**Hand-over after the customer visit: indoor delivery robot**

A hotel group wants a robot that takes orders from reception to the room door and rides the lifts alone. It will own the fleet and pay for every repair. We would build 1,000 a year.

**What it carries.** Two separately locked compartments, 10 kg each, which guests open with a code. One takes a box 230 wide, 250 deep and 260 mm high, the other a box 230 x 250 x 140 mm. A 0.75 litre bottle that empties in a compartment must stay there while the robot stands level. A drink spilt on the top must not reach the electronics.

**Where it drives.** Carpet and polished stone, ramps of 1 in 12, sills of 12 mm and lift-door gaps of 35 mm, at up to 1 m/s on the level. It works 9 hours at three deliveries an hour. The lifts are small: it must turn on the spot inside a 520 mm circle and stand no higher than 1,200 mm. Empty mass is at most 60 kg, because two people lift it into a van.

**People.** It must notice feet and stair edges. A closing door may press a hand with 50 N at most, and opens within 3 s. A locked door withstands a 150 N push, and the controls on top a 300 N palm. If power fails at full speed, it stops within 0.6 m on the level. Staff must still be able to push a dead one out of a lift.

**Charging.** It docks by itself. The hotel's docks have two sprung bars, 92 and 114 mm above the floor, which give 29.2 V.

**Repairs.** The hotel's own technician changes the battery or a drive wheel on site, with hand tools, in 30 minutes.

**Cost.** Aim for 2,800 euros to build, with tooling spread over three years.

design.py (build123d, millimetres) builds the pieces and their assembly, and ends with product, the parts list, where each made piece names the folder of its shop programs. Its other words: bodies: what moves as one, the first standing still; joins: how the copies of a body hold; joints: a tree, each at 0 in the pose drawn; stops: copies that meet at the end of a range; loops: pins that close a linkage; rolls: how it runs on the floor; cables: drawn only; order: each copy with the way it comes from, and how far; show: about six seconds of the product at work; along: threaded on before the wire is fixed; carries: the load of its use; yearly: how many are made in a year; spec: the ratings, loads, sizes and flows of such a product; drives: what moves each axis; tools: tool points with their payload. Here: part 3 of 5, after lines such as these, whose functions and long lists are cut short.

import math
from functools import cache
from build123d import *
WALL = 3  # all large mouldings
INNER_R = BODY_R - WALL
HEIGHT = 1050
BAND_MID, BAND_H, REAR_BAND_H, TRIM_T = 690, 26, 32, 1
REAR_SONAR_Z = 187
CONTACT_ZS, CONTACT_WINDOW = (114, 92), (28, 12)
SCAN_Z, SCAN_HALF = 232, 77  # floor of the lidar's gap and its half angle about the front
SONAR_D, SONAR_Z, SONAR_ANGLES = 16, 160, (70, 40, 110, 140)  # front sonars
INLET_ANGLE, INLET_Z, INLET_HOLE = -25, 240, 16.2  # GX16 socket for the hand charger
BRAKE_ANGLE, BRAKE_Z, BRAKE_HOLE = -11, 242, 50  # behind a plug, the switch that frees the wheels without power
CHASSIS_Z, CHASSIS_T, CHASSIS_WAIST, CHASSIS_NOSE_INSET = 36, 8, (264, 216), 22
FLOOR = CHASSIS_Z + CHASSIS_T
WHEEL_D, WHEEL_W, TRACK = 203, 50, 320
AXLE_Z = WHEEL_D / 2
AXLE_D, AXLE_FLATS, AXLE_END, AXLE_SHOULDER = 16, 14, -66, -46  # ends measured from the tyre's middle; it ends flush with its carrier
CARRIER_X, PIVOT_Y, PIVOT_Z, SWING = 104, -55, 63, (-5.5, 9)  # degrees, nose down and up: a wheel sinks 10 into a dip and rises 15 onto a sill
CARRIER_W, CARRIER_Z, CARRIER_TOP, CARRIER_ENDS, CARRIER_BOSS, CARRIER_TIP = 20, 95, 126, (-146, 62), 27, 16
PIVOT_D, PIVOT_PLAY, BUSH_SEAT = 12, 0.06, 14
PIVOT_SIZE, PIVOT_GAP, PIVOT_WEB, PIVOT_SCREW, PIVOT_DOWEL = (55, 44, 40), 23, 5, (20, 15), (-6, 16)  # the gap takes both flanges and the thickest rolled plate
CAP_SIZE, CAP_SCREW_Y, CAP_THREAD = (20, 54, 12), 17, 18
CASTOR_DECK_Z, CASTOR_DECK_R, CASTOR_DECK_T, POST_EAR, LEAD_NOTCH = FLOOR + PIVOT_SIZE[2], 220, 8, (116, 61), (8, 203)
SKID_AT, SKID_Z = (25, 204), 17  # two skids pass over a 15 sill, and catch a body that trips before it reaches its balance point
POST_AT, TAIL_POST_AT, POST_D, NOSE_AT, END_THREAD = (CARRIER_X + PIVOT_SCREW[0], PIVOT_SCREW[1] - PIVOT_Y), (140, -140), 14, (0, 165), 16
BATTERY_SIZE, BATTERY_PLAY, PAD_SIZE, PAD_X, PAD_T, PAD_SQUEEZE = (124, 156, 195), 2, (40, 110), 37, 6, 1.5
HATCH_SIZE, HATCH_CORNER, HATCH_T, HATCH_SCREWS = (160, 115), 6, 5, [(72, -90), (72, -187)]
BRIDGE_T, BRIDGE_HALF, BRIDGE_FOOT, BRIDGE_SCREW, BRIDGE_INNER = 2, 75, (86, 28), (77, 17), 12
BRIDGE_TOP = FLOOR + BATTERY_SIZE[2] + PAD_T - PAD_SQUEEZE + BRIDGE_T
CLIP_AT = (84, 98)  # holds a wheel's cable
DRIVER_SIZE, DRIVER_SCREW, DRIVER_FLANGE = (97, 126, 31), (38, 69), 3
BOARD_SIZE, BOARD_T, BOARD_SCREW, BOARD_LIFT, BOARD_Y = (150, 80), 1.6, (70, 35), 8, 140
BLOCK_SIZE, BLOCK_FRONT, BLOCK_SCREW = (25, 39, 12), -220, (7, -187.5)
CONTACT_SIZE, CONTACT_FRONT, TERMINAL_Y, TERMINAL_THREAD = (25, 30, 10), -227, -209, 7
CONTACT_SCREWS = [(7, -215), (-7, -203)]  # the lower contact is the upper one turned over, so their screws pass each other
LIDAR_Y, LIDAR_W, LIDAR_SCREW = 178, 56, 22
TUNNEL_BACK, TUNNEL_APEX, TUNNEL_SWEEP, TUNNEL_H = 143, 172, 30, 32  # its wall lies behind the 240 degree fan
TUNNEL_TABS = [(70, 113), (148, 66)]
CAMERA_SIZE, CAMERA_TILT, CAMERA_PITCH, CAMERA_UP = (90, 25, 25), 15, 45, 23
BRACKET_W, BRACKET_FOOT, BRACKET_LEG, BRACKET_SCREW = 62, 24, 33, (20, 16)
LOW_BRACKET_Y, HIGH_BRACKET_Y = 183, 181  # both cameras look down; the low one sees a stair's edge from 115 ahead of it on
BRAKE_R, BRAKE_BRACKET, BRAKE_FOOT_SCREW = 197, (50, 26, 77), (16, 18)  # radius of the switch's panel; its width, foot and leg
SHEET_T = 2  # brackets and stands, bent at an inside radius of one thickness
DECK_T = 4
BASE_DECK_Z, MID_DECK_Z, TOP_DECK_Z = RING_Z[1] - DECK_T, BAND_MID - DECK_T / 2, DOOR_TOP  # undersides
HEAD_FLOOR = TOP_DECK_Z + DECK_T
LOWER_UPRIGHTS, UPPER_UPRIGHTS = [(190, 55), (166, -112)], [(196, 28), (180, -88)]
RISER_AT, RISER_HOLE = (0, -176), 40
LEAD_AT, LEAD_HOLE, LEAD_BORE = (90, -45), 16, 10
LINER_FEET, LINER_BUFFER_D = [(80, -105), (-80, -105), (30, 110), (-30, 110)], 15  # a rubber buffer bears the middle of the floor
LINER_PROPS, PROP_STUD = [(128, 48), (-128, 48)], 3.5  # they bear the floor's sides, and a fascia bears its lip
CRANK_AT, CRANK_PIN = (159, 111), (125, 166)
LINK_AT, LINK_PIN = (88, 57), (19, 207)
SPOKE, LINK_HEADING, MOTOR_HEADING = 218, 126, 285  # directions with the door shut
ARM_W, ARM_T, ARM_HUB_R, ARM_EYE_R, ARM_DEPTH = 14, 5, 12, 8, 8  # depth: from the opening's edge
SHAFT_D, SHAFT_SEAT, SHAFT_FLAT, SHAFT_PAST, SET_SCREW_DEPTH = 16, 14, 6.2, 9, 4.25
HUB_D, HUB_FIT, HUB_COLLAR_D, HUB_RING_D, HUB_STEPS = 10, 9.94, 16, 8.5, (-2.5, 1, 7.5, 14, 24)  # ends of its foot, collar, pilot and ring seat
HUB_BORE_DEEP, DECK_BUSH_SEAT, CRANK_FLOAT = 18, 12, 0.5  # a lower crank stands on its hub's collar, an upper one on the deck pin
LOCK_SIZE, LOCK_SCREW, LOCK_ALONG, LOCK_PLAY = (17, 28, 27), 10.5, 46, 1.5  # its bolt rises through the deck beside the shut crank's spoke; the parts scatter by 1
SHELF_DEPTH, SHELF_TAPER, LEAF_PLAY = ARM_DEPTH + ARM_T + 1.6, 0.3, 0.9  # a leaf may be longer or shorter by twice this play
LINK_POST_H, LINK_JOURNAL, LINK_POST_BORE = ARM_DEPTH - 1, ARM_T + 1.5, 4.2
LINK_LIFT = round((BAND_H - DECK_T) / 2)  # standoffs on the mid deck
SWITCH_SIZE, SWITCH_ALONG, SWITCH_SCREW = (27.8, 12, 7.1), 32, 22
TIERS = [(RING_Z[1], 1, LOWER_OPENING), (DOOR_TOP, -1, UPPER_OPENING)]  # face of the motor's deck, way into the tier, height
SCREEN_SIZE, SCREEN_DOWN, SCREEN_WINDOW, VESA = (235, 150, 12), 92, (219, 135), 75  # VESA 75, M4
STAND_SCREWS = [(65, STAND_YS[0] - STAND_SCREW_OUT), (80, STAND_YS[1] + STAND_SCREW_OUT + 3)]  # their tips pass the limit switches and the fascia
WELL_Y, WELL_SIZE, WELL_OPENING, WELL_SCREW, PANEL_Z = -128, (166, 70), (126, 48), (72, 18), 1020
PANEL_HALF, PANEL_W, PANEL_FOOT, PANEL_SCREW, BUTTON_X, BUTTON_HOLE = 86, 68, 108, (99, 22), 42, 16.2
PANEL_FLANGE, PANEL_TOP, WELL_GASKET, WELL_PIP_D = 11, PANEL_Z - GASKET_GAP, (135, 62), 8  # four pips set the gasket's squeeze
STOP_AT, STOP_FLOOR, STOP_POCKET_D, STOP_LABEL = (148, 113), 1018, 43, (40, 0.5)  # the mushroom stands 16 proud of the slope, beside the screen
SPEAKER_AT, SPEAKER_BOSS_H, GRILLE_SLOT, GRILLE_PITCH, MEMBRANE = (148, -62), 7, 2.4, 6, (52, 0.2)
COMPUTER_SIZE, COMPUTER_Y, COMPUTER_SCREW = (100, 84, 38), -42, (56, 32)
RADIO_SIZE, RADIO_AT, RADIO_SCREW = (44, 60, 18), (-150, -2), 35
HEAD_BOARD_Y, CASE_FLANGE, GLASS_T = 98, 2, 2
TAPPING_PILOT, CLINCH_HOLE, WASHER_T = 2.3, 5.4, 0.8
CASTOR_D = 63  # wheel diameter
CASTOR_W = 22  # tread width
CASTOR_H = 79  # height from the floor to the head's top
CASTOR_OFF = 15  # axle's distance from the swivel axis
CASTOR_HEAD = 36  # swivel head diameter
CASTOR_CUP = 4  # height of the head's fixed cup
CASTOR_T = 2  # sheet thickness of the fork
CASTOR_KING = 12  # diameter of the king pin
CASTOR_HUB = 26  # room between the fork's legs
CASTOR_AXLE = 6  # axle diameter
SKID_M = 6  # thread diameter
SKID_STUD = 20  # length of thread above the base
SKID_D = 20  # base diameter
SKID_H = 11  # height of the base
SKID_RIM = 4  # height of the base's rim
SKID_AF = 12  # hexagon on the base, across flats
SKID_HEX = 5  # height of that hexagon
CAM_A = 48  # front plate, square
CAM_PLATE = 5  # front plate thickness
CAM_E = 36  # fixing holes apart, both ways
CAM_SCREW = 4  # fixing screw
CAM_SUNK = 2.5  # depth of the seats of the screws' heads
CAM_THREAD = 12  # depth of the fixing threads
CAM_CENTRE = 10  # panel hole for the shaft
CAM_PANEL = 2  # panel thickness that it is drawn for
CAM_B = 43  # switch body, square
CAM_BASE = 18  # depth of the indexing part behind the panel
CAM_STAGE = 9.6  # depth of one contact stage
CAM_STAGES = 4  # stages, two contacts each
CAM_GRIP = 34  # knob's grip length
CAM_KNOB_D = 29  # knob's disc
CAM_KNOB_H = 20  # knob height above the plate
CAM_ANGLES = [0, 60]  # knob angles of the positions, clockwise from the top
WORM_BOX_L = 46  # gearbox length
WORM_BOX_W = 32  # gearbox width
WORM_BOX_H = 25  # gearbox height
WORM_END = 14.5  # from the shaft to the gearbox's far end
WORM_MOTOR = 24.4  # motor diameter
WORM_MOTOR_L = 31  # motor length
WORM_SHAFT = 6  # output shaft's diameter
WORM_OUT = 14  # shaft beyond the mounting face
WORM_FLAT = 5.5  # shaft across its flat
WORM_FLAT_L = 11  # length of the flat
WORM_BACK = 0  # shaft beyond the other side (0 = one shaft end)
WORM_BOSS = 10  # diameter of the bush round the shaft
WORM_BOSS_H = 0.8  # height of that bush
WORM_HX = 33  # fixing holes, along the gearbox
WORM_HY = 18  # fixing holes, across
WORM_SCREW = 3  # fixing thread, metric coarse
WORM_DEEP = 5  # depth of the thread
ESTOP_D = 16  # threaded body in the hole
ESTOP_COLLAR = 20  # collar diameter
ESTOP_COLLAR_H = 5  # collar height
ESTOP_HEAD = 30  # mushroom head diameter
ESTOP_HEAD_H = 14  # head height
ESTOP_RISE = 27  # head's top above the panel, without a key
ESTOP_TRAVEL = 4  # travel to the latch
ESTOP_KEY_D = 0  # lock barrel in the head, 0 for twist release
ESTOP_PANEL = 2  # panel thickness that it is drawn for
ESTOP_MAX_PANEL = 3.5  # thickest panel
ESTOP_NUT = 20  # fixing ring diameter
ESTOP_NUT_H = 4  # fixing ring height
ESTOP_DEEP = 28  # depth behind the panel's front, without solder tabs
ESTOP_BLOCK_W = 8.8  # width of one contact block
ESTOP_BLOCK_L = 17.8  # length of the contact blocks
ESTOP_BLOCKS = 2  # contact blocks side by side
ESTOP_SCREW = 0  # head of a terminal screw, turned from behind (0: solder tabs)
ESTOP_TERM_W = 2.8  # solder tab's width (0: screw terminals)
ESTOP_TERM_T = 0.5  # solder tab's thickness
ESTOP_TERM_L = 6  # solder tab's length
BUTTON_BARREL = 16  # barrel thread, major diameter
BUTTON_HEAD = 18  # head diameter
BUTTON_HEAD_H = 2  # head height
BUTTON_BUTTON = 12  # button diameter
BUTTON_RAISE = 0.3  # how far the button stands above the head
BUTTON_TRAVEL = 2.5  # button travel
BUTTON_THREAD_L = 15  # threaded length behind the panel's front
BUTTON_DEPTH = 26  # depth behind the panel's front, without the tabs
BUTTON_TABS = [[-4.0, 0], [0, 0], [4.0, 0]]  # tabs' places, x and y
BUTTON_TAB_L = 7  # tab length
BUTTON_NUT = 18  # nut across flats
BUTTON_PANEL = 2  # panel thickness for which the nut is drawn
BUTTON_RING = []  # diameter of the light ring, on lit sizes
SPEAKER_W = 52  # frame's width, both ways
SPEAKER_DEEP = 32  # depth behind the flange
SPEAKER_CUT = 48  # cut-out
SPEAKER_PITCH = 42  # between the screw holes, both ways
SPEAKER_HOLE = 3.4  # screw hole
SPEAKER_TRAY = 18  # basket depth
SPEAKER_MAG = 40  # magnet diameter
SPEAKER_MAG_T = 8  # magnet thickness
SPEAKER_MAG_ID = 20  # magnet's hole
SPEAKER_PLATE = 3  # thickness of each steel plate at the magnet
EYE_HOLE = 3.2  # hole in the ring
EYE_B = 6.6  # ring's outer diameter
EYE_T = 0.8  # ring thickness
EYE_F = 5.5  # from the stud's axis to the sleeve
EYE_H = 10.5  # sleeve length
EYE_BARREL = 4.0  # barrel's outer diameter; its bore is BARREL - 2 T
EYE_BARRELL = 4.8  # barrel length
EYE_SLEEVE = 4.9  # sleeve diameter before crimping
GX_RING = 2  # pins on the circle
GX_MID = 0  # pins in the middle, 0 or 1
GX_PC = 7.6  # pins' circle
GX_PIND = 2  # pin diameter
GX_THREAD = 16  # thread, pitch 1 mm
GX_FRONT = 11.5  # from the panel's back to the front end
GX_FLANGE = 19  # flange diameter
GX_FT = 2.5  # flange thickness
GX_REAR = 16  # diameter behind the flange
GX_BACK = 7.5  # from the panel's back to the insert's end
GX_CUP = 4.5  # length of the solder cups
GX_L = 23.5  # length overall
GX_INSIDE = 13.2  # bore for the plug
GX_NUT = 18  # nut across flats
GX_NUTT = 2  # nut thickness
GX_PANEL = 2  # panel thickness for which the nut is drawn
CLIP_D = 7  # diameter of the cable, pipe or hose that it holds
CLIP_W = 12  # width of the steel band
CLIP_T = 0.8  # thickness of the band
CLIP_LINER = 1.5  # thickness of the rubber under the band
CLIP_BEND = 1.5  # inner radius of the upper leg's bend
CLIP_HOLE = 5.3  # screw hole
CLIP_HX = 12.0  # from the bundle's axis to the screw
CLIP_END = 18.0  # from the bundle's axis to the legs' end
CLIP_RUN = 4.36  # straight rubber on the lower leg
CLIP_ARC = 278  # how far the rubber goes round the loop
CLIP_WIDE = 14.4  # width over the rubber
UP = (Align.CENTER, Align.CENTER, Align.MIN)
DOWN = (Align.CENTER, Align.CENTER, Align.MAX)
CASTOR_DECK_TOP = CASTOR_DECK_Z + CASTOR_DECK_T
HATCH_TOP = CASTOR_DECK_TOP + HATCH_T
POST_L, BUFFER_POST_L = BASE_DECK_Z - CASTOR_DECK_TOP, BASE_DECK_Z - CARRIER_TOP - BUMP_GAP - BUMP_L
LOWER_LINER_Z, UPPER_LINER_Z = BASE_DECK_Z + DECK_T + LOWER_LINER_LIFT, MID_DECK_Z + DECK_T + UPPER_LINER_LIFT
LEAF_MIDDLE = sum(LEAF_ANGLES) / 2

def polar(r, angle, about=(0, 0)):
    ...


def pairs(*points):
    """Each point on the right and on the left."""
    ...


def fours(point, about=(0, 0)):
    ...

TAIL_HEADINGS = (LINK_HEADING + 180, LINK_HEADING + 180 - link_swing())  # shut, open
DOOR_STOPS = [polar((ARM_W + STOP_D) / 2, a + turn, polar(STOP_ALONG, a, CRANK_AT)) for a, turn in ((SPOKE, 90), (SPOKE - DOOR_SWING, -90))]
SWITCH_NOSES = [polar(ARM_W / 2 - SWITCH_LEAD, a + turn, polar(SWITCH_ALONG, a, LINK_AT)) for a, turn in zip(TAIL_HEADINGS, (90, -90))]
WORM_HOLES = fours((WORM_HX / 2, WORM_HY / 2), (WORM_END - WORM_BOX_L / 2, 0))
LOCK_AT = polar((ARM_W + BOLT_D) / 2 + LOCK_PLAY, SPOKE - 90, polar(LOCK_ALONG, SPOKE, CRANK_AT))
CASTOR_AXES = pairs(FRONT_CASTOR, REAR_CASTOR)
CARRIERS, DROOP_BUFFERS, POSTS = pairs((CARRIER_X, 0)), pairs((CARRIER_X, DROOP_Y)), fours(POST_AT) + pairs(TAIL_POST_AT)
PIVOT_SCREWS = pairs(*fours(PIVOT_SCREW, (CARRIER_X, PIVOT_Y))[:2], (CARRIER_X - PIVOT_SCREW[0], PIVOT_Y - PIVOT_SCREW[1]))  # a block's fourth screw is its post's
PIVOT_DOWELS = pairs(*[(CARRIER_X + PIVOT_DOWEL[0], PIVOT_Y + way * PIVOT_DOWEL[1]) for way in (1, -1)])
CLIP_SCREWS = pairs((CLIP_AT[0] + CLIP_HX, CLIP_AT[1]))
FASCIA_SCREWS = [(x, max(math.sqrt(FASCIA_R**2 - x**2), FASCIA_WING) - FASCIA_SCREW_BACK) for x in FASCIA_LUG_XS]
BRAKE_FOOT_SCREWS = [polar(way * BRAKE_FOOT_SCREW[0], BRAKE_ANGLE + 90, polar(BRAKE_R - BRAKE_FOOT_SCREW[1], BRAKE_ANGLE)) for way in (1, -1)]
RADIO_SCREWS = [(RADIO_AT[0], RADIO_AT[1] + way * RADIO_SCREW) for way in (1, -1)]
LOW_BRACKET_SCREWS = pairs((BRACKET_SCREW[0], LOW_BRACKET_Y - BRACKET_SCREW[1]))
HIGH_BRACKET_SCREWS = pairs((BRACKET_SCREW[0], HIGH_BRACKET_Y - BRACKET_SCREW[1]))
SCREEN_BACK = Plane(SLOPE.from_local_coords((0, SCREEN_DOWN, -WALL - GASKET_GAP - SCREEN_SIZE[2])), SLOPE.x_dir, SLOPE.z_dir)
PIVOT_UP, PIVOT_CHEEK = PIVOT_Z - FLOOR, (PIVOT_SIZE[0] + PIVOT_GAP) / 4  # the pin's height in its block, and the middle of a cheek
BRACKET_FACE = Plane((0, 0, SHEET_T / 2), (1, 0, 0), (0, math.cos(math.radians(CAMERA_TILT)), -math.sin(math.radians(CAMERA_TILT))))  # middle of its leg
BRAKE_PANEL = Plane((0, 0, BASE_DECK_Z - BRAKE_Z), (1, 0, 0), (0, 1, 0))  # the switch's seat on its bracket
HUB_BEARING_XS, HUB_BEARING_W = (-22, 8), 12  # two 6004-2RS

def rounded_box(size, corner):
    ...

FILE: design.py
@cache
def make_castor_fork():
    top, axle = -CASTOR_CUP - 0.2, CASTOR_D / 2 - CASTOR_H
    with BuildPart() as fork:
        with BuildSketch(Plane.XY.offset(top)):
            Circle(CASTOR_HEAD / 2)
            Rectangle(CASTOR_HEAD * 0.7, CASTOR_HUB + 2 * CASTOR_T)
        extrude(amount=-CASTOR_T)
        for side in (-1, 1):  # the legs trail back to the axle
            with BuildSketch(Plane.XZ.offset(side * (CASTOR_HUB + CASTOR_T) / 2)):
                with Locations((0, top - CASTOR_T / 2)):
                    Rectangle(CASTOR_HEAD * 0.7, CASTOR_T)
                with Locations((CASTOR_OFF, axle)):
                    Circle(CASTOR_AXLE * 1.3)
                make_hull()
            extrude(amount=CASTOR_T / 2, both=True)
        with Locations(Location((CASTOR_OFF, 0, axle), (90, 0, 0))):
            Cylinder(CASTOR_AXLE * 0.85, CASTOR_HUB + 2 * CASTOR_T + CASTOR_AXLE * 0.8)  # axle heads
            Cylinder(CASTOR_AXLE * 0.85, CASTOR_HUB, mode=Mode.SUBTRACT)
            Cylinder(CASTOR_AXLE / 2, CASTOR_HUB)
        Cylinder(CASTOR_KING / 2 + 0.1, 2 * (CASTOR_CUP + CASTOR_T + 0.2), mode=Mode.SUBTRACT)
    return fork.part


@cache
def make_castor_wheel():
    with BuildPart() as wheel:
        with Locations(Location((CASTOR_OFF, 0, CASTOR_D / 2 - CASTOR_H), (90, 0, 0))):
            Cylinder(CASTOR_D / 2, CASTOR_W)
            fillet(wheel.edges().filter_by(GeomType.CIRCLE), CASTOR_W * 0.2)
            Cylinder(CASTOR_D * 0.37, CASTOR_W, mode=Mode.SUBTRACT)
            Cylinder(CASTOR_D * 0.37, CASTOR_W * 0.5)  # the wheel's web, set in from the tread
            Cylinder(CASTOR_AXLE * 1.15, CASTOR_HUB - 0.4)
            Cylinder(CASTOR_AXLE / 2 + 0.1, CASTOR_HUB, mode=Mode.SUBTRACT)
    return wheel.part


@cache
def make_skid_stud():
    with BuildPart() as stud:
        with Locations((0, 0, 3 - SKID_H)):  # moulded into the base
            Cylinder(SKID_M / 2, SKID_STUD + SKID_H - 3, align=UP)
        chamfer(stud.edges().sort_by(Axis.Z)[-1], 0.6)
    return stud.part


@cache
def make_skid_base():
    with BuildPart() as base:
        with Locations((0, 0, -SKID_H)):
            Cylinder(SKID_D / 2, SKID_RIM, align=UP)
            fillet(base.edges().sort_by(Axis.Z)[-1], SKID_RIM * 0.4)
            chamfer(base.edges().sort_by(Axis.Z)[0], 0.6)
            with Locations((0, 0, SKID_RIM)):
                Cone(SKID_D * 0.36, SKID_AF * 0.58, 2, align=UP)
        with BuildSketch():
            RegularPolygon(SKID_AF / 2, 6, major_radius=False)
        extrude(amount=-SKID_HEX)
        with Locations((0, 0, 3 - SKID_H)):
            Cylinder(SKID_M / 2, SKID_H, align=UP, mode=Mode.SUBTRACT)
    return base.part


CAM_FIXINGS = fours((CAM_E / 2, CAM_E / 2))


def cam_terminal(stage, side, row, out=0):
    """The head of a terminal screw, or a place so far out from it."""
    return side * (CAM_B / 2 - 1.5 + out), row * CAM_B / 4, -CAM_PANEL - CAM_BASE - (stage + 0.5) * CAM_STAGE


@cache
def make_cam_plate():
    with BuildPart() as plate:
        add(rounded_box((CAM_A, CAM_A, CAM_PLATE), 3))
        fillet(plate.edges().group_by(Axis.Z)[-1], 1)
        with Locations((0, 0, CAM_PLATE)):
            Cylinder(CAM_KNOB_D / 2 + 0.5, 3, mode=Mode.SUBTRACT)  # the knob's seat
            with Locations(*[Location(polar(CAM_KNOB_D / 2 + 2.8, 90 - a), -a) for a in CAM_ANGLES]):
                Box(1, 3, 0.8, mode=Mode.SUBTRACT)  # a mark for each position
            Hole(CAM_CENTRE / 2 - 1)
            with Locations(*CAM_FIXINGS):
                CounterBoreHole(CAM_SCREW / 2 + 0.1, CAM_SCREW + 0.1, CAM_SUNK)
    return plate.part


@cache
def make_cam_body():
    with BuildPart() as body:
        with BuildSketch(Plane.XY.offset(-CAM_PANEL)):
            RectangleRounded(CAM_B, CAM_B, 4)
        extrude(amount=-CAM_BASE)
        for k in range(CAM_STAGES):
            z = -CAM_PANEL - CAM_BASE - k * CAM_STAGE
            with BuildSketch(Plane.XY.offset(z)):
                RectangleRounded(CAM_B - 3, CAM_B - 3, 2)
            extrude(amount=-0.6)
            with BuildSketch(Plane.XY.offset(z - 0.6)):
                RectangleRounded(CAM_B, CAM_B - 3, 2)
            extrude(amount=0.6 - CAM_STAGE)
            with Locations(*[cam_terminal(k, side, row, 1.5) for side, row in fours((1, 1))]):
                Box(9, 0.2 * CAM_B, CAM_STAGE - 2.6, mode=Mode.SUBTRACT)  # room for the wires
        with BuildSketch(Plane.XY.offset(-CAM_PANEL - CAM_BASE - CAM_STAGES * CAM_STAGE)):
            RectangleRounded(CAM_B - 6, CAM_B - 6, 3)
        extrude(amount=-2)
        with Locations((0, 0, -CAM_PANEL)):
            Cylinder(CAM_CENTRE / 2 - 2, CAM_PLATE + 0.5, align=DOWN, mode=Mode.SUBTRACT)  # the shaft's socket
            with Locations(*CAM_FIXINGS):
                Cylinder(CAM_SCREW / 2, CAM_THREAD, align=DOWN, mode=Mode.SUBTRACT)
    return body.part


@cache
def make_cam_knob():
    with BuildPart() as knob:
        with Locations((0, 0, CAM_PLATE + 1)):
            Cylinder(CAM_KNOB_D / 2, 4.6)
        with BuildSketch(Plane.XY.offset(CAM_PLATE + 3)):
            SlotOverall(CAM_GRIP, 0.27 * CAM_KNOB_D, rotation=90)
        extrude(amount=CAM_KNOB_H - 3, taper=3)
        fillet(knob.edges().group_by(Axis.Z)[-1], 1)
        with Locations((0, 0.3 * CAM_GRIP, CAM_PLATE + CAM_KNOB_H)):
            Box(1.2, 0.3 * CAM_GRIP, 0.8, mode=Mode.SUBTRACT)  # pointer line
        with Locations((0, 0, -CAM_PANEL / 2)):
            Cylinder(CAM_CENTRE / 2 - 2.1, 2 * CAM_PLATE + CAM_PANEL)  # shaft into the switch
    return knob.part


@cache
def make_cam_terminals():
    with BuildPart() as terminals:
        with Locations(*[Location(cam_terminal(k, side, row, -1.5), (0, 90, 0)) for k in range(CAM_STAGES) for side, row in fours((1, 1))]):
            Cylinder(CAM_STAGE / 2 - 1.8, 3)
    return terminals.part


@cache
def make_worm_gearbox():
    mid = WORM_END - WORM_BOX_L / 2
    with BuildPart() as gearbox:
        with Locations((mid, 0, -WORM_BOX_H / 2)):
            Box(WORM_BOX_L, WORM_BOX_W, WORM_BOX_H)
        fillet(gearbox.edges().filter_by(Axis.Z), 3)
        with BuildSketch(Plane.XY.offset(-2)):
            with Locations((mid, 0)):
                RectangleRounded(WORM_BOX_L, WORM_BOX_W, 3)
                RectangleRounded(WORM_BOX_L - 0.8, WORM_BOX_W - 0.8, 2.6, mode=Mode.SUBTRACT)
        extrude(amount=-0.4, mode=Mode.SUBTRACT)  # the joint under the cover plate
        with Locations((0, 0, WORM_BOSS_H / 2)):
            Cylinder(WORM_BOSS / 2, WORM_BOSS_H)
        with Locations((0, 0, -WORM_BOX_H / 2)):
            Cylinder(WORM_SHAFT / 2 + 0.05, 2 * WORM_BOX_H, mode=Mode.SUBTRACT)
        with Locations(*[(mid + x * WORM_HX / 2, y * WORM_HY / 2, -WORM_DEEP / 2) for x in (-1, 1) for y in (-1, 1)]):
            Cylinder(WORM_SCREW / 2, WORM_DEEP, mode=Mode.SUBTRACT)
    return gearbox.part


@cache
def make_worm_motor():
    back = WORM_END - WORM_BOX_L - WORM_MOTOR_L
    with BuildPart() as motor:
        with Locations(Location((back + WORM_MOTOR_L / 2, 0, -WORM_BOX_H / 2), (0, 90, 0))):
            Cylinder(WORM_MOTOR / 2, WORM_MOTOR_L)
        fillet(motor.faces().sort_by(Axis.X)[0].edges(), 1.5)
        with Locations(Location((back - 1.2, 0, -WORM_BOX_H / 2), (0, 90, 0))):
            Cylinder(WORM_MOTOR * 0.2, 2.4)  # the rear bearing
    return motor.part


@cache
def make_worm_tags():
    back = WORM_END - WORM_BOX_L - WORM_MOTOR_L
    with BuildPart() as tags:
        with Locations((back - 4, WORM_MOTOR * 0.33, -WORM_BOX_H / 2), (back - 4, -WORM_MOTOR * 0.33, -WORM_BOX_H / 2)):
            Box(8, 0.5, 2.8)
            Cylinder(0.6, 3, rotation=(90, 0, 0), mode=Mode.SUBTRACT)
    return tags.part


@cache
def make_worm_shaft():
    with BuildPart() as shaft:
        with Locations((0, 0, (WORM_OUT - WORM_BOX_H - WORM_BACK) / 2)):
            Cylinder(WORM_SHAFT / 2, WORM_OUT + WORM_BOX_H + WORM_BACK)
        chamfer(shaft.edges().filter_by(GeomType.CIRCLE), 0.4)
        with Locations((WORM_FLAT, 0, WORM_OUT - WORM_FLAT_L / 2)):
            Box(WORM_SHAFT, WORM_SHAFT, WORM_FLAT_L, mode=Mode.SUBTRACT)
        if WORM_BACK:
            with Locations((WORM_FLAT, 0, WORM_FLAT_L / 2 - WORM_BOX_H - WORM_BACK)):
                Box(WORM_SHAFT, WORM_SHAFT, WORM_FLAT_L, mode=Mode.SUBTRACT)
    return shaft.part


@cache
def make_estop_body():
    with BuildPart() as body:
        Cylinder(ESTOP_COLLAR / 2, ESTOP_COLLAR_H, align=(Align.CENTER, Align.CENTER, Align.MIN))
        fillet(body.edges().group_by(Axis.Z)[-1], 1.2)
        Cylinder(ESTOP_D / 2, ESTOP_MAX_PANEL + ESTOP_NUT_H + 2, rotation=(180, 0, 0), align=(Align.CENTER, Align.CENTER, Align.MIN))
        with Locations((0, 0, ESTOP_COLLAR_H)):
            Cylinder(0.41 * ESTOP_D + 0.15, 2 * ESTOP_TRAVEL + 2, mode=Mode.SUBTRACT)  # the head's stem slides here
    return body.part

@cache
def make_estop_head():
    with BuildPart() as head:
        with Locations((0, 0, ESTOP_RISE - ESTOP_HEAD_H / 2)):
            Cylinder(ESTOP_HEAD / 2, ESTOP_HEAD_H)
        fillet(head.edges().group_by(Axis.Z)[-1], 0.5 * ESTOP_HEAD_H)
        fillet(head.edges().group_by(Axis.Z)[0], 1.5)
        with Locations((0, 0, ESTOP_COLLAR_H - 0.8)):
            Cylinder(0.41 * ESTOP_D, ESTOP_RISE - ESTOP_COLLAR_H - 2, align=(Align.CENTER, Align.CENTER, Align.MIN))
        if ESTOP_KEY_D:
            with Locations((0, 0, ESTOP_RISE - 1)):
                Cylinder(ESTOP_KEY_D / 2, 5, align=(Align.CENTER, Align.CENTER, Align.MIN))
            with Locations((0, 0, ESTOP_RISE + 4)):
                Box(2, 0.55 * ESTOP_KEY_D, 6, mode=Mode.SUBTRACT)  # keyway
        else:
            with BuildSketch(Plane.XY.offset(ESTOP_RISE)):  # arrows that show the way to turn
                for a in (0, 120, 240):
                    SlotArc(CenterArc((0, 0), 0.19 * ESTOP_HEAD, a, 60), 0.035 * ESTOP_HEAD)
                    with Locations(Location((0.19 * ESTOP_HEAD * math.cos(math.radians(a)), 0.19 * ESTOP_HEAD * math.sin(math.radians(a)), 0), (0, 0, a + 30))):
                        RegularPolygon(0.07 * ESTOP_HEAD, 3)
            extrude(amount=-0.7, mode=Mode.SUBTRACT)
    return head.part


@cache
def make_estop_nut():
    with BuildPart() as nut:
        with Locations((0, 0, -ESTOP_PANEL - ESTOP_NUT_H / 2)):
            Cylinder(ESTOP_NUT / 2, ESTOP_NUT_H)
            with PolarLocations(ESTOP_NUT / 2, 12):
                Cylinder(0.05 * ESTOP_NUT, ESTOP_NUT_H, mode=Mode.SUBTRACT)
            Cylinder(ESTOP_D / 2, ESTOP_NUT_H, mode=Mode.SUBTRACT)
    return nut.part


@cache
def make_estop_contacts():
    top = -ESTOP_MAX_PANEL - ESTOP_NUT_H - 2
    with BuildPart() as contacts:
        with Locations((0, 0, top - 3)):
            Box(ESTOP_COLLAR, ESTOP_COLLAR, 6)  # coupling on the body's end
        fillet(contacts.edges().filter_by(Axis.Z), 2)
        with Locations((0, 0, (top - 6 - ESTOP_DEEP) / 2)):
            with GridLocations(ESTOP_BLOCK_W, 0, ESTOP_BLOCKS, 1):
                Box(ESTOP_BLOCK_W - 0.3, ESTOP_BLOCK_L, ESTOP_DEEP + top - 6)
        if ESTOP_SCREW:
            with GridLocations(ESTOP_BLOCK_W, ESTOP_BLOCK_L, ESTOP_BLOCKS, 2):
                with Locations((0, 0, 8 - ESTOP_DEEP)):
                    Box(4.5, 12, 4.5, mode=Mode.SUBTRACT)  # the wire goes in at the block's end
            with GridLocations(ESTOP_BLOCK_W, ESTOP_BLOCK_L - 10, ESTOP_BLOCKS, 2):
                with Locations((0, 0, -ESTOP_DEEP)):
                    Cylinder(ESTOP_SCREW / 2 + 0.5, 6, mode=Mode.SUBTRACT)
                with Locations((0, 0, 2.2 - ESTOP_DEEP)):
                    Cylinder(ESTOP_SCREW / 2, 2.4)  # terminal screw, sunk
                with Locations((0, 0, 1 - ESTOP_DEEP)):
                    Box(ESTOP_SCREW, 1, 1.6, mode=Mode.SUBTRACT)
        else:
            with Locations((0, 0, -ESTOP_DEEP - ESTOP_TERM_L / 2)):
                with GridLocations(ESTOP_BLOCK_W, ESTOP_BLOCK_L - 1.6 * ESTOP_TERM_W, ESTOP_BLOCKS, 2):
                    Box(ESTOP_TERM_W, ESTOP_TERM_T, ESTOP_TERM_L)
    return contacts.part


@cache
def make_button_body():
    with BuildPart() as body:
        with Locations((0, 0, BUTTON_HEAD_H / 2)):
            Cylinder(BUTTON_HEAD / 2, BUTTON_HEAD_H)
        chamfer(body.edges().sort_by(Axis.Z)[-1], 0.8)
        with Locations((0, 0, -BUTTON_THREAD_L / 2)):
            Cylinder(BUTTON_BARREL / 2, BUTTON_THREAD_L)
        with Locations((0, 0, -BUTTON_DEPTH / 2)):
            Cylinder(BUTTON_BARREL / 2 - 1, BUTTON_DEPTH)  # plastic switch block
        with Locations(*[(x, y, -BUTTON_DEPTH - BUTTON_TAB_L / 2) for x, y in BUTTON_TABS]):
            Box(0.5, 2.2 if BUTTON_BARREL < 14 else 2.8, BUTTON_TAB_L)
        with Locations(*[Location((x, y, -BUTTON_DEPTH - BUTTON_TAB_L + 2), (0, 90, 0)) for x, y in BUTTON_TABS]):
            Cylinder(0.6, 1, mode=Mode.SUBTRACT)
        for ring in BUTTON_RING:  # light ring round the button
            with Locations((0, 0, BUTTON_HEAD_H)):
                Cylinder(ring / 2, 0.5, mode=Mode.SUBTRACT)
        with Locations((0, 0, BUTTON_HEAD_H - 2.6 - BUTTON_TRAVEL)):
            Cylinder(BUTTON_BUTTON / 2 + 0.1, 9, align=(Align.CENTER, Align.CENTER, Align.MIN), mode=Mode.SUBTRACT)
    return body.part


@cache
def make_button_button():
    with BuildPart() as button:
        with Locations((0, 0, BUTTON_HEAD_H - 2.5)):
            Cylinder(BUTTON_BUTTON / 2, 2.5 + BUTTON_RAISE, align=(Align.CENTER, Align.CENTER, Align.MIN))
        fillet(button.edges().sort_by(Axis.Z)[-1], 0.25)
    return button.part


@cache
def make_button_nut():
    with BuildPart() as nut:
        with BuildSketch(Plane.XY.offset(-BUTTON_PANEL)):
            RegularPolygon(BUTTON_NUT / 2, 6, major_radius=False)
            Circle(BUTTON_BARREL / 2 + 0.04, mode=Mode.SUBTRACT)
        extrude(amount=-3)
    return nut.part


@cache
def make_speaker_frame():
    a, b = SPEAKER_CUT / 2 - 1.5, min(SPEAKER_MAG / 2 + 3, SPEAKER_CUT / 2 - 2)
    with BuildPart() as frame:
        with BuildSketch(Plane.XZ):  # 0.8 mm sheet, pressed to a bowl
            with BuildLine():
                Polyline((0, -SPEAKER_TRAY), (b, -SPEAKER_TRAY), (a + 0.9, 0), (a + 0.9, 0.8), (a, 0.8), (b - 0.9, -SPEAKER_TRAY + 0.8), (0, -SPEAKER_TRAY + 0.8), close=True)
            make_face()
        revolve(axis=Axis.Z)
        with PolarLocations((a + b) / 2, 4):
            with Locations((0, 0, -SPEAKER_TRAY * 0.48)):
                Box(12, SPEAKER_CUT * 0.42, SPEAKER_TRAY * 0.5, mode=Mode.SUBTRACT)  # windows behind the cone
        with BuildSketch():
            with BuildSketch(mode=Mode.PRIVATE) as rounds:
                Circle(SPEAKER_W / 2)
                with GridLocations(SPEAKER_PITCH, SPEAKER_PITCH, 2, 2):
                    Circle(SPEAKER_HOLE)
            make_hull(rounds.sketch.edges())
            Circle(a, mode=Mode.SUBTRACT)
            with GridLocations(SPEAKER_PITCH, SPEAKER_PITCH, 2, 2):
                Circle(SPEAKER_HOLE / 2, mode=Mode.SUBTRACT)
        extrude(amount=0.8)
        with Locations((0, 0, -SPEAKER_TRAY), (0, 0, -SPEAKER_TRAY - SPEAKER_PLATE - SPEAKER_MAG_T)):
            Cylinder(SPEAKER_MAG / 2 - 1, SPEAKER_PLATE, align=(Align.CENTER, Align.CENTER, Align.MAX))
        with Locations((0, 0, -SPEAKER_TRAY)):
            Cylinder(SPEAKER_MAG_ID / 2 - 2, SPEAKER_DEEP - SPEAKER_TRAY, align=(Align.CENTER, Align.CENTER, Align.MAX))  # the pole
    return frame.part


@cache
def make_speaker_magnet():
    with BuildPart() as magnet:
        with Locations((0, 0, -SPEAKER_TRAY - SPEAKER_PLATE)):
            Cylinder(SPEAKER_MAG / 2, SPEAKER_MAG_T, align=(Align.CENTER, Align.CENTER, Align.MAX))
            Cylinder(SPEAKER_MAG_ID / 2, SPEAKER_MAG_T, align=(Align.CENTER, Align.CENTER, Align.MAX), mode=Mode.SUBTRACT)
        chamfer(magnet.edges().filter_by(GeomType.CIRCLE), 0.5)
    return magnet.part


@cache
def make_speaker_cone():
    a, c, low, roll = SPEAKER_CUT / 2 - 1.5, SPEAKER_MAG_ID / 2 - 1.4, -SPEAKER_TRAY + 2.5, 0.08 * SPEAKER_W
    with BuildPart() as cone:
        with BuildSketch(Plane.XZ):  # edge, half-round roll, cone and dust cap: one curve drawn twice, 0.4 mm apart
            with BuildLine():
                for z in (0.8, 1.2):
                    Line((a + 1.5, z), (a - 0.5, z))
                    ThreePointArc((a - 0.5, z), (a - 0.5 - roll / 2, z + 0.35 * roll), (a - 0.5 - roll, z))
                    Line((a - 0.5 - roll, z), (c, low + z))
                    ThreePointArc((c, low + z), (c / 2, low + z + 0.26 * c), (0, low + z + 0.35 * c))
                Line((a + 1.5, 0.8), (a + 1.5, 1.2))
                Line((0, low + 0.35 * c + 0.8), (0, low + 0.35 * c + 1.2))
            make_face()
        revolve(axis=Axis.Z)
        with BuildSketch(Plane.XY.offset(0.8)):  # the card ring that holds the edge down
            Circle(SPEAKER_W / 2 - 0.5)
            Circle(a + 0.5, mode=Mode.SUBTRACT)
            with GridLocations(SPEAKER_PITCH, SPEAKER_PITCH, 2, 2):
                Circle(SPEAKER_HOLE, mode=Mode.SUBTRACT)
        extrude(amount=1.2)
    return cone.part


@cache
def make_speaker_terminals():
    inner = SPEAKER_MAG / 2 - 0.9
    long = min(SPEAKER_CUT / 2 - 0.8, SPEAKER_MAG / 2 + 8) - inner  # so that the tags pass the cut-out
    with BuildPart() as terminals:
        with Locations((0, -inner, -SPEAKER_TRAY)):
            Box(10, 2.8, 1, align=(Align.CENTER, Align.MAX, Align.MAX))  # fibre board under the bowl's floor
        with Locations((-3, -inner, -SPEAKER_TRAY - 1), (3, -inner, -SPEAKER_TRAY - 1)):
            Box(2.4, long, 0.5, align=(Align.CENTER, Align.MAX, Align.MAX))
    return terminals.part


@cache
def make_gx_shell():
    with BuildPart() as shell:
        with BuildSketch(Plane.XY.offset(-GX_BACK)):
            Circle(GX_REAR / 2)
        extrude(amount=GX_BACK)
        with BuildSketch(Plane.XY.offset(-GX_FT)):
            Circle(GX_FLANGE / 2)
        extrude(amount=GX_FT)
        with BuildSketch():
            Circle(GX_THREAD / 2)
        extrude(amount=GX_FRONT)
        chamfer(shell.faces().sort_by(Axis.Z)[-1].edges(), 0.4)
        Cylinder(GX_INSIDE / 2, 3 * GX_L, mode=Mode.SUBTRACT)
        with Locations((0, GX_INSIDE / 2, 0)):  # the slot for the plug's key
            Box(2.2, 1.2, GX_FRONT + 1, align=(Align.CENTER, Align.CENTER, Align.MIN), mode=Mode.SUBTRACT)
    return shell.part


@cache
def make_gx_insert():
    with BuildPart() as insert:
        with Locations((0, 0, -GX_BACK)):
            Cylinder(GX_INSIDE / 2, GX_BACK + 1, align=(Align.CENTER, Align.CENTER, Align.MIN))
        with PolarLocations(GX_PC / 2, GX_RING, start_angle=90 + 180 / GX_RING):
            Cylinder(GX_PIND / 2, 3 * GX_L, mode=Mode.SUBTRACT)
        if GX_MID:
            Cylinder(GX_PIND / 2, 3 * GX_L, mode=Mode.SUBTRACT)
    return insert.part


@cache
def make_gx_pins():
    with BuildPart() as pins:
        with BuildSketch(Plane.XY.offset(-GX_BACK - GX_CUP)) as ends:
            with PolarLocations(GX_PC / 2, GX_RING, start_angle=90 + 180 / GX_RING):
                Circle(GX_PIND / 2)
            if GX_MID:
                Circle(GX_PIND / 2)
        extrude(amount=GX_L - 2)
        chamfer(pins.faces().group_by(Axis.Z)[-1].edges(), 0.2 * GX_PIND)
        with BuildSketch(Plane.XY.offset(-GX_BACK - GX_CUP)):  # hollow ends for the solder
            with PolarLocations(GX_PC / 2, GX_RING, start_angle=90 + 180 / GX_RING):
                Circle(0.32 * GX_PIND)
            if GX_MID:
                Circle(0.32 * GX_PIND)
        extrude(amount=GX_CUP - 0.5, mode=Mode.SUBTRACT)
    return pins.part


@cache
def make_gx_nut():
    with BuildPart() as nut:
        with BuildSketch(Plane.XY.offset(2)):
            RegularPolygon(GX_NUT / 2, 6, major_radius=False)
            Circle(GX_THREAD / 2 + 0.04, mode=Mode.SUBTRACT)
        extrude(amount=GX_NUTT)
    return nut.part


@cache
def make_eye_terminal():
    with BuildPart() as terminal:
        with BuildSketch():
            Circle(EYE_B / 2)
            with Locations((EYE_F / 2 - 0.1, 0)):
                Rectangle(EYE_F - 0.2, 0.85 * EYE_BARREL)  # the neck, which runs into the barrel
            Circle(EYE_HOLE / 2, mode=Mode.SUBTRACT)
        extrude(amount=EYE_T)
        with BuildSketch(Plane.YZ.offset(EYE_F - 0.8)):
            with Locations((0, EYE_SLEEVE / 2)):
                Circle(EYE_BARREL / 2)
                Circle(EYE_BARREL / 2 - EYE_T, mode=Mode.SUBTRACT)
        extrude(amount=EYE_BARRELL)
    return terminal.part


@cache
def make_eye_sleeve():
    with BuildPart() as sleeve:
        with BuildSketch(Plane.YZ.offset(EYE_F)):
            with Locations((0, EYE_SLEEVE / 2)):
                Circle(EYE_SLEEVE / 2)
                Circle(EYE_BARREL / 2 + 0.03, mode=Mode.SUBTRACT)
        extrude(amount=EYE_H)
        fillet(sleeve.edges().filter_by(GeomType.CIRCLE).group_by(Axis.X)[-1].sort_by(SortBy.RADIUS)[-1], 0.2)
    return sleeve.part


@cache
def make_clip_band():
    r, b = CLIP_D / 2 + CLIP_LINER + CLIP_T / 2, CLIP_BEND + CLIP_T / 2  # to the middle of the band: the loop, the upper leg's bend
    zl, zu = r + CLIP_T / 2, 1.5 * CLIP_T + 0.2
    fall = math.asin((zl - zu - b) / (r + b))
    xb = (r + b) * math.cos(fall)
    deg = math.degrees(fall)
    with BuildPart() as band:
        with BuildLine(Plane.XZ) as path:
            Line((CLIP_END, CLIP_T / 2), (0, CLIP_T / 2))
            CenterArc((0, zl), r, -90, -270 - deg)
            CenterArc((xb, zu + b), b, 180 - deg, 90 + deg)
            Line((xb, zu), (CLIP_END, zu))
        with BuildSketch(Plane(origin=(CLIP_END, 0, CLIP_T / 2), x_dir=(0, 1, 0), z_dir=(-1, 0, 0))):
            Rectangle(CLIP_W, CLIP_T)
        sweep(path=path.line)
        with Locations((CLIP_HX, 0)):
            Cylinder(CLIP_HOLE / 2, 10, mode=Mode.SUBTRACT)
        fillet(band.edges().filter_by(Axis.Z).group_by(Axis.X)[-1], 0.4 * CLIP_W)  # the legs' rounded ends
    return band.part


@cache
def make_clip_liner():
    r = CLIP_D / 2 + CLIP_LINER  # the band's inside
    zl = r + CLIP_T
    with BuildPart() as liner:
        with BuildSketch(Plane.YZ) as channel:  # a channel that grips the band's edges
            with Locations((0, (CLIP_T + CLIP_LINER - 0.8) / 2)):
                Rectangle(CLIP_WIDE, CLIP_T + CLIP_LINER + 0.8)
            with Locations((0, CLIP_T / 2)):
                Rectangle(CLIP_W + 0.1, CLIP_T + 0.1, mode=Mode.SUBTRACT)
            with Locations((0, -0.5)):
                Rectangle(CLIP_W - 4, 1.2, mode=Mode.SUBTRACT)
        extrude(amount=CLIP_RUN)
        revolve(channel.sketch, axis=Axis((0, 0, zl), (0, 1, 0)), revolution_arc=CLIP_ARC)
        split(bisect_by=Plane.XY)  # the screw presses the lips flat on the face below
    return liner.part


# ---------------------------------------------------------------- Places
OVER = Rot(180, 0, 0)
TURNED = Rot(0, 0, 180)
STUD, BOARD_STUD, SHAFT_SCREW_L, PIVOT_SCREW_L, LINK_STUD = 6, 4, 5, 6, 12  # thread of the standoffs, and the set screws
BUSH_FLANGE, SPEAKER_FLANGE = 1, 0.8
TUNNEL_DROP = BASE_DECK_Z - SCAN_Z - TUNNEL_H
SCREWS = {f"{use} screw": size for size, uses in {  # button heads: thread and length
    (6, 55): ["Nose"],
    (6, 50): ["Pivot"],
    (6, 20): ["Tail"],
    (6, 16): ["Base deck", "Buffer post", "Upright foot", "Upright head"],
    (5, 12): ["Hatch"],
    (5, 8): ["Bridge", "Clip"],
    (4, 20): ["Link", "Block"],
    (4, 12): ["Low bracket", "Ring", "Brake switch"],
    (4, 10): ["Liner foot", "Head"],
    (4, 8): ["Driver", "Tunnel", "High bracket", "Brake bracket", "Liner", "Skirt", "Shell", "Strip"],
    (4, 6): ["Computer", "Stand", "Screen", "Panel", "Rail", "Fascia"],
    (3, 6): ["Board", "Camera", "Radio", "Terminal"],
    (3, 8): ["Lidar", "Door motor", "Lock"],
    (3, 12): ["Switch"],
}.items() for use in uses}
BOARD_Z, HEAD_BOARD_Z = CASTOR_DECK_TOP + BOARD_LIFT, HEAD_FLOOR + BOARD_LIFT
BOARD_PLACES = {"power": Pos(0, -BOARD_Y, HATCH_TOP + BOARD_LIFT), "base": Pos(0, BOARD_Y, BOARD_Z), "head": Pos(0, HEAD_BOARD_Y, HEAD_BOARD_Z)}
SIDES = {"right": 1, "left": -1}
DOORS = {f"{tier} {hand}": (*TIERS[n], side) for n, tier in enumerate(("lower", "upper")) for hand, side in SIDES.items()}


def up(points, z):
    return [Pos(x, y, z) for x, y in points]


def down(points, z):
    return [Pos(x, y, z) * OVER for x, y in points]


def on(holders, *places):
    """The same places on each of several pieces."""
    return [holder * place for holder in holders for place in places]


def facing(point, z, angle):
    """A place whose z axis lies level and points along a heading."""
    return Plane((*point, z), z_dir=(*polar(1, angle), 0)).location


def standing(door, point, depth, angle=0, back=False):
    """A place in a door's tier at a depth from the motor's deck; its z axis points into the tier, or back at that deck."""
    face, way, _, side = door
    place = Location((side * point[0], point[1], face + way * depth), (0, 0, 90 + side * (angle - 90)))
    return place * OVER if (way < 0) != back else place


def lying(door, point, depth, angle, thickness):
    """A flat piece of the right door, or the same piece turned over for the left one."""
    face, way, _, side = door
    middle = Pos(side * point[0], point[1], face + way * (depth + thickness / 2))
    return middle * Rot(0, 90 - 90 * side, 0) * Rot(0, 0, angle) * Pos(0, 0, -thickness / 2)


def each_door(place):
    return [p for door in DOORS.values() for p in place(door)]


def both_ends(door, point, depth, back=False):
    """A place at a depth from the motor's deck, and the like place at the other end of the opening."""
    return [standing(door, point, depth, back=back), standing(door, point, door[2] - depth, back=not back)]


def leaf_pins(door, depth, back):
    """The leaf's four pins: the crank's and the link's lower one, then their upper ones."""
    return [both_ends(door, pin, depth, back)[end] for end in (0, 1)[::door[1]] for pin in (CRANK_PIN, LINK_PIN)]


HANG = Pos(0, 0, -LEAF_PLAY)  # a leaf rests on its lower arm
PIVOTS = [Pos(side * CARRIER_X, PIVOT_Y, FLOOR) * Rot(0, 0, 90 - 90 * side) for side in SIDES.values()]
HUBS = [Pos(TRACK / 2, 0, AXLE_Z), TURNED * Pos(TRACK / 2, 0, AXLE_Z)]
AXLE_CAPS = up(CARRIERS, AXLE_Z - AXLE_FLATS / 2)
CASTORS = [place * Rot(0, 0, -90) for place in up(CASTOR_AXES, CASTOR_H)]
SKIDS = up(pairs(SKID_AT), SKID_Z + SKID_H)
CONTACTS = [Pos(0, 0, CONTACT_ZS[0]), Pos(0, 0, CONTACT_ZS[1]) * Rot(0, 180, 0)]
EYES = [Plane((side * CONTACT_SIZE[0] / 2, TERMINAL_Y, z), (0, 1, 2), (side, 0, 0)).location for side, z in zip(SIDES.values(), CONTACT_ZS)]
CLIPS = [Pos(side * CLIP_AT[0], CLIP_AT[1], CASTOR_DECK_TOP) * Rot(0, 0, 90 - 90 * side) for side in SIDES.values()]
CLIP_LEGS = 2 * CLIP_T + 0.2
BRIDGES = [Pos(0, 0, FLOOR), Pos(0, 0, FLOOR) * TURNED]
LINK_POSTS = each_door(lambda door: both_ends(door, LINK_AT, 0))
SONARS = [facing(polar(INNER_R - 0.25, angle), z, angle) for angle, z in [(a, SONAR_Z) for a in SONAR_ANGLES] + [(-90, REAR_SONAR_Z)]]
INLET = facing(polar(INNER_R - 0.25, INLET_ANGLE), INLET_Z, INLET_ANGLE)
BRAKE_HANGER = Rot(0, 0, BRAKE_ANGLE + 90) * Pos(0, -BRAKE_R, BASE_DECK_Z) * OVER
BRAKE_SWITCH = BRAKE_HANGER * BRAKE_PANEL.location
BRACKETS = [Pos(0, LOW_BRACKET_Y, CASTOR_DECK_TOP), Pos(0, HIGH_BRACKET_Y, HEAD_FLOOR)]
CAMERAS = on(BRACKETS, BRACKET_FACE.location * Pos(0, -CAMERA_UP, SHEET_T / 2))
WORMS = each_door(lambda door: [standing(door, CRANK_AT, -DECK_T, MOTOR_HEADING - 180)])
LEAVES = each_door(lambda door: [HANG * lying(door, (0, 0), door[2] / 2, LEAF_MIDDLE - 90, 0)])
SEALS = each_door(lambda door: [HANG * lying(door, (0, 0), door[2] / 2, 0, 0)])
SHAFTS = each_door(lambda door: [standing(door, CRANK_AT, 0, SPOKE)])
CLUTCHES = each_door(lambda door: [standing(door, CRANK_AT, CRANK_FLOAT * (door[1] < 0), SPOKE)])
LOCKS = each_door(lambda door: [standing(door, LOCK_AT, -DECK_T, SPOKE - 90)])
SWITCHES = each_door(lambda door: [standing(door, nose, 0, a) for a, nose in zip(TAIL_HEADINGS, SWITCH_NOSES)])
DECK_FASCIAS = [Pos(0, 0, BASE_DECK_Z + DECK_T), Pos(0, 0, TOP_DECK_Z) * Rot(0, 180, 0)]
BAND_FASCIAS = [Pos(0, 0, MID_DECK_Z) * Rot(0, 180, 0), Pos(0, 0, MID_DECK_Z + DECK_T)]
SCREEN = SCREEN_BACK.location
STOP_BUTTON = Pos(*STOP_AT, STOP_FLOOR + STOP_LABEL[1])
RELEASE_BUTTON, POWER_BUTTON = up(pairs((BUTTON_X, WELL_Y)), PANEL_TOP)
SPEAKERS = [Pos(x, y, HEIGHT - WALL - SPEAKER_BOSS_H - SPEAKER_FLANGE) * Rot(0, 0, -math.copysign(90, x)) for x, y in pairs(SPEAKER_AT)]

PLACES = {
    # Base
    "Chassis plate": [Pos(0, 0, CHASSIS_Z)],
    "Castor deck": [Pos(0, 0, CASTOR_DECK_Z)],
    "Deck spacer": up(pairs(POST_AT) + [NOSE_AT], FLOOR),
    "Base post": up(POSTS, CASTOR_DECK_TOP),
    "Post screw": down(fours(POST_AT), CHASSIS_Z),
    "Tail screw": down(pairs(TAIL_POST_AT), CASTOR_DECK_Z),
    "Nose screw": down([NOSE_AT], CHASSIS_Z),
    "Castor head": CASTORS,
    "Castor fork": CASTORS,
    "Castor wheel": CASTORS,
    "Castor nut": CASTORS[:2],
    "Skid stud": SKIDS,
    "Skid base": SKIDS,
    "Skid nut": down(pairs(SKID_AT), CHASSIS_Z),
    # Suspension and wheels
    "Droop buffer": up(DROOP_BUFFERS, FLOOR),
    "Buffer post": up(CARRIERS, BASE_DECK_Z - BUFFER_POST_L),
    "Carrier buffer": down(CARRIERS, BASE_DECK_Z - BUFFER_POST_L),
    "Buffer post screw": up(CARRIERS, BASE_DECK_Z + DECK_T),
    "Wheel carrier": up(CARRIERS, 0),
    "Carrier bush": on(PIVOTS, *[facing(polar(CARRIER_W / 2, angle), PIVOT_UP, angle) for angle in (0, 180)]),
    "Pivot block": PIVOTS,
    "Pivot pin": on(PIVOTS, facing((-PIVOT_SIZE[0] / 2, 0), PIVOT_UP, 0)),
    "Pivot set screw": on(PIVOTS, Pos(PIVOT_CHEEK, 0, PIVOT_UP + PIVOT_D / 2 + PIVOT_SCREW_L)),
    "Pivot screw": up(PIVOT_SCREWS, CASTOR_DECK_Z),
    "Pivot dowel": up(PIVOT_DOWELS, CHASSIS_Z),
    "Axle cap": AXLE_CAPS,
    "Cap screw": on(AXLE_CAPS, *down([(0, CAP_SCREW_Y), (0, -CAP_SCREW_Y)], -CAP_SIZE[2])),
    "Hub stator": HUBS,
    "Hub windings": HUBS,
    "Hub encoder": HUBS,
    "Hub bearing": on(HUBS, *[Pos(x, 0, 0) for x in HUB_BEARING_XS]),
    "Hub drum": HUBS,
    "Hub cap": HUBS,
    "Hub magnets": HUBS,
    "Hub cover": HUBS,
    "Hub tyre": HUBS,
    "Clip band": CLIPS,
    "Clip liner": CLIPS,
    "Clip screw": up(CLIP_SCREWS, CASTOR_DECK_TOP + CLIP_LEGS),
    # Supply
    "Battery hatch": [Pos(0, 0, CASTOR_DECK_TOP)],
    "Hatch screw": up(pairs(*HATCH_SCREWS), HATCH_TOP),
    "Battery pad": up(pairs((PAD_X, 0)), BRIDGE_TOP - BRIDGE_T - PAD_T),
    "Battery": [Pos(0, 0, FLOOR)],
    "Battery bridge": BRIDGES,
    "Bridge nut": on(BRIDGES, *down(fours(DRIVER_SCREW)[::2], BRIDGE_TOP - FLOOR - BRIDGE_T)),
    "Bridge screw": up(fours(BRIDGE_SCREW), FLOOR + BRIDGE_T),
    "Wheel driver": [Pos(0, 0, BRIDGE_TOP)],
    "Driver screw": up(fours(DRIVER_SCREW), BRIDGE_TOP + DRIVER_FLANGE),
    "Power board": [BOARD_PLACES["power"]],
    "Door board": [BOARD_PLACES["base"], BOARD_PLACES["head"]],
    "Board standoff": on(BOARD_PLACES.values(), *up(fours(BOARD_SCREW), -BOARD_LIFT)),
    "Board screw": on(BOARD_PLACES.values(), *up(fours(BOARD_SCREW), BOARD_T)),
    "Contact block": [Pos(0, 0, HATCH_TOP)],
    "Block screw": up(pairs(BLOCK_SCREW), HATCH_TOP + BLOCK_SIZE[2]),
    "Charging contact": CONTACTS,
    "Ring terminal": EYES,
    "Terminal sleeve": EYES,
    "Terminal screw": on(EYES, Pos(0, 0, EYE_T)),
    "Contact screw": on(CONTACTS, *up(CONTACT_SCREWS, CONTACT_SIZE[2] / 2)),
    "Charging socket shell": [INLET],
    "Charging socket insert": [INLET],
    "Charging socket pins": [INLET],
    "Charging socket nut": [INLET * Pos(0, 0, WALL + 0.25 - GX_PANEL)],
    "Brake bracket": [BRAKE_HANGER],
    "Brake bracket nut": on([BRAKE_HANGER], *up(pairs((BRAKE_FOOT_SCREW[0], -BRAKE_FOOT_SCREW[1])), SHEET_T)),
    "Brake bracket screw": up(BRAKE_FOOT_SCREWS, BASE_DECK_Z + DECK_T),
    "Brake switch plate": [BRAKE_SWITCH],
    "Brake switch body": [BRAKE_SWITCH],
    "Brake switch knob": [BRAKE_SWITCH],
    "Brake switch terminals": [BRAKE_SWITCH],
    "Brake switch screw": on([BRAKE_SWITCH], *up(CAM_FIXINGS, CAM_PLATE - CAM_SUNK)),
    "Brake plug": [Pos(0, 0, BRAKE_Z) * Rot(0, 0, BRAKE_ANGLE)],
    # Sensors
    "Lidar": [Pos(0, LIDAR_Y, BASE_DECK_Z)],
    "Lidar screw": up(fours((LIDAR_SCREW, LIDAR_SCREW), (0, LIDAR_Y)), BASE_DECK_Z + DECK_T),
    "Lidar tunnel": [Pos()],
    "Tunnel standoff": down(pairs(*TUNNEL_TABS), BASE_DECK_Z),
    "Tunnel screw": down(pairs(*TUNNEL_TABS), SCAN_Z + TUNNEL_H - WALL),
    "Camera bracket": BRACKETS,
    "Bracket nut": on(BRACKETS, *up(pairs((BRACKET_SCREW[0], -BRACKET_SCREW[1])), SHEET_T)),
    "Low bracket screw": down(LOW_BRACKET_SCREWS, CASTOR_DECK_Z),
    "High bracket screw": down(HIGH_BRACKET_SCREWS, TOP_DECK_Z),
    "Depth camera": CAMERAS,
    "Camera screw": on(CAMERAS, *down(pairs((CAMERA_PITCH / 2, 0)), -SHEET_T)),
    "Sonar": SONARS,
    "Bumper": [Pos()],
    # Frame and bays
    "Base deck": [Pos(0, 0, BASE_DECK_Z)],
    "Base deck screw": up(POSTS, BASE_DECK_Z + DECK_T),
    "Lower upright": up(pairs(*LOWER_UPRIGHTS), BASE_DECK_Z + DECK_T),
    "Mid deck": [Pos(0, 0, MID_DECK_Z)],
    "Upper upright": up(pairs(*UPPER_UPRIGHTS), MID_DECK_Z + DECK_T),
    "Top deck": [Pos(0, 0, TOP_DECK_Z)],
    "Upright foot screw": down(pairs(*LOWER_UPRIGHTS), BASE_DECK_Z) + down(pairs(*UPPER_UPRIGHTS), MID_DECK_Z),
    "Upright head screw": up(pairs(*LOWER_UPRIGHTS), MID_DECK_Z + DECK_T) + up(pairs(*UPPER_UPRIGHTS), HEAD_FLOOR),
    "Riser grommet": [Pos(*RISER_AT, z + DECK_T) for z in (BASE_DECK_Z, MID_DECK_Z, TOP_DECK_Z)],
    "Lead grommet": up(pairs(LEAD_AT), BASE_DECK_Z + DECK_T) + up(pairs(LEAD_AT), HEAD_FLOOR),
    "Lower liner": [Pos(0, 0, LOWER_LINER_Z)],
    "Upper liner": [Pos(0, 0, UPPER_LINER_Z)],
    "Lower liner standoff": up(LINER_FEET, BASE_DECK_Z + DECK_T),
    "Upper liner standoff": up(LINER_FEET, MID_DECK_Z + DECK_T),
    "Liner screw": up(LINER_FEET, LOWER_LINER_Z + WALL) + up(LINER_FEET, UPPER_LINER_Z + WALL),
    "Liner foot screw": down(LINER_FEET, BASE_DECK_Z) + down(LINER_FEET, MID_DECK_Z),
    "Lower floor buffer": [Pos(0, 0, BASE_DECK_Z + DECK_T)],
    "Upper floor buffer": [Pos(0, 0, MID_DECK_Z + DECK_T)],
    "Lower floor post": up(LINER_PROPS, BASE_DECK_Z + DECK_T),
    "Upper floor post": up(LINER_PROPS, MID_DECK_Z + DECK_T),
    "Bay tray": [Pos(0, 0, z + WALL) for z in (LOWER_LINER_Z, UPPER_LINER_Z)],
    "Deck fascia": DECK_FASCIAS,
    "Band fascia": BAND_FASCIAS,
    "Fascia screw": on([DECK_FASCIAS[0], *BAND_FASCIAS, DECK_FASCIAS[1]], *up(FASCIA_SCREWS, WALL)),
    # Doors: lower right, lower left, upper right, upper left
    "Door gearbox": WORMS,
    "Door motor": WORMS,
    "Door motor tags": WORMS,
    "Door motor shaft": each_door(lambda door: [standing(door, CRANK_AT, -DECK_T, SPOKE - 180)]),
    "Door motor screw": on(WORMS, *up(WORM_HOLES, DECK_T)),
    "Lower door shaft": SHAFTS[:2],
    "Upper door shaft": SHAFTS[2:],
    "Clutch hub": CLUTCHES,
    "Clutch ring": on(CLUTCHES, Pos(0, 0, HUB_STEPS[3])),
    "Deck bush": SHAFTS,

    "Shaft set screw": on(CLUTCHES, facing((WORM_SHAFT / 2 - WORM_FLAT - SHAFT_SCREW_L, 0), SET_SCREW_DEPTH, 180)),
    "Shaft bush": each_door(lambda door: [standing(door, CRANK_AT, door[2] + SHAFT_PAST)]),
    "Deck pin": up(pairs(CRANK_AT), MID_DECK_Z + DECK_T),
    "Door arm": each_door(lambda door: [lying(door, CRANK_AT, depth, SPOKE, ARM_T) for depth in (ARM_DEPTH, door[2] - ARM_DEPTH - ARM_T)]),
    "Guide link": each_door(lambda door: [lying(door, LINK_AT, depth, LINK_HEADING, ARM_T) for depth in (ARM_DEPTH, door[2] - ARM_DEPTH - ARM_T)]),
    "Link bush": each_door(lambda door: both_ends(door, LINK_AT, ARM_DEPTH, back=True)),
    "Link post": LINK_POSTS,
    "Link washer": on(LINK_POSTS, Pos(0, 0, LINK_POST_H + LINK_JOURNAL)),
    "Link screw": on(LINK_POSTS, Pos(0, 0, LINK_POST_H + LINK_JOURNAL + WASHER_T)),
    "Link standoff": on(LINK_POSTS[1::2], Pos(0, 0, -LINK_LIFT)),
    "Link stud": up(pairs(LINK_AT), BAND_MID + LINK_STUD / 2),
    "Lower leaf": LEAVES[:2],
    "Upper leaf": LEAVES[2:],
    "Lower seal": SEALS[:2],
    "Upper seal": SEALS[2:],
    "Leaf bush": on([HANG], *each_door(lambda door: leaf_pins(door, SHELF_DEPTH + SHELF_TAPER, True))),
    "Leaf foot pin": each_door(lambda door: leaf_pins(door, ARM_DEPTH + ARM_T, False)[:2]),
    "Leaf pin": each_door(lambda door: leaf_pins(door, ARM_DEPTH + ARM_T, False)[2:]),
    "Thrust washer": on([HANG], *each_door(lambda door: leaf_pins(door, SHELF_DEPTH + SHELF_TAPER - BUSH_FLANGE, True)[3:])),
    "Door stop": each_door(lambda door: [standing(door, stop, 0) for stop in DOOR_STOPS]),
    "Limit switch": SWITCHES,
    "Switch screw": on(SWITCHES, Pos(SWITCH_SCREW, 0, SWITCH_SIZE[2])),
    "Lock case": LOCKS,
    "Lock bolt": LOCKS,
    "Lock screw": on(LOCKS, *up([(0, LOCK_SCREW), (0, -LOCK_SCREW)], DECK_T)),
    # Head
    "Computer": [Pos(0, COMPUTER_Y, HEAD_FLOOR)],
    "Computer screw": up(fours(COMPUTER_SCREW, (0, COMPUTER_Y)), HEAD_FLOOR + CASE_FLANGE),
    "Radio": [Pos(*RADIO_AT, HEAD_FLOOR)],
    "Radio screw": up(RADIO_SCREWS, HEAD_FLOOR + CASE_FLANGE),
    "Screen stand": [Pos(0, 0, HEAD_FLOOR)],
    "Stand screw": up(pairs(*STAND_SCREWS), HEAD_FLOOR + SHEET_T),
    "Screen case": [SCREEN],
    "Screen glass": [SCREEN * Pos(0, 0, SCREEN_SIZE[2] - GLASS_T)],
    "Screen gasket": [SCREEN * Pos(0, 0, SCREEN_SIZE[2])],
    "Screen screw": on([SCREEN], *down(fours((VESA / 2, VESA / 2)), -SHEET_T)),
    "Button panel": [Pos(0, WELL_Y, HEAD_FLOOR)],
    "Panel nut": down(fours(WELL_SCREW, (0, WELL_Y)), PANEL_TOP - SHEET_T),
    "Well gasket": [Pos(0, WELL_Y, PANEL_TOP)],
    "Panel screw": up(fours(PANEL_SCREW, (0, WELL_Y)), HEAD_FLOOR + SHEET_T),
    "Stop button body": [STOP_BUTTON],
    "Stop button head": [STOP_BUTTON],
    "Stop button nut": [Pos(*STOP_AT, STOP_FLOOR - WALL + ESTOP_PANEL)],
    "Stop label": [Pos(*STOP_AT, STOP_FLOOR)],
    "Stop button contacts": [STOP_BUTTON],
    "Release button body": [RELEASE_BUTTON],
    "Release button cap": [RELEASE_BUTTON],
    "Release button nut": [RELEASE_BUTTON],
    "Power button body": [POWER_BUTTON],
    "Power button cap": [POWER_BUTTON],
    "Power button nut": [POWER_BUTTON],
    "Speaker frame": SPEAKERS,
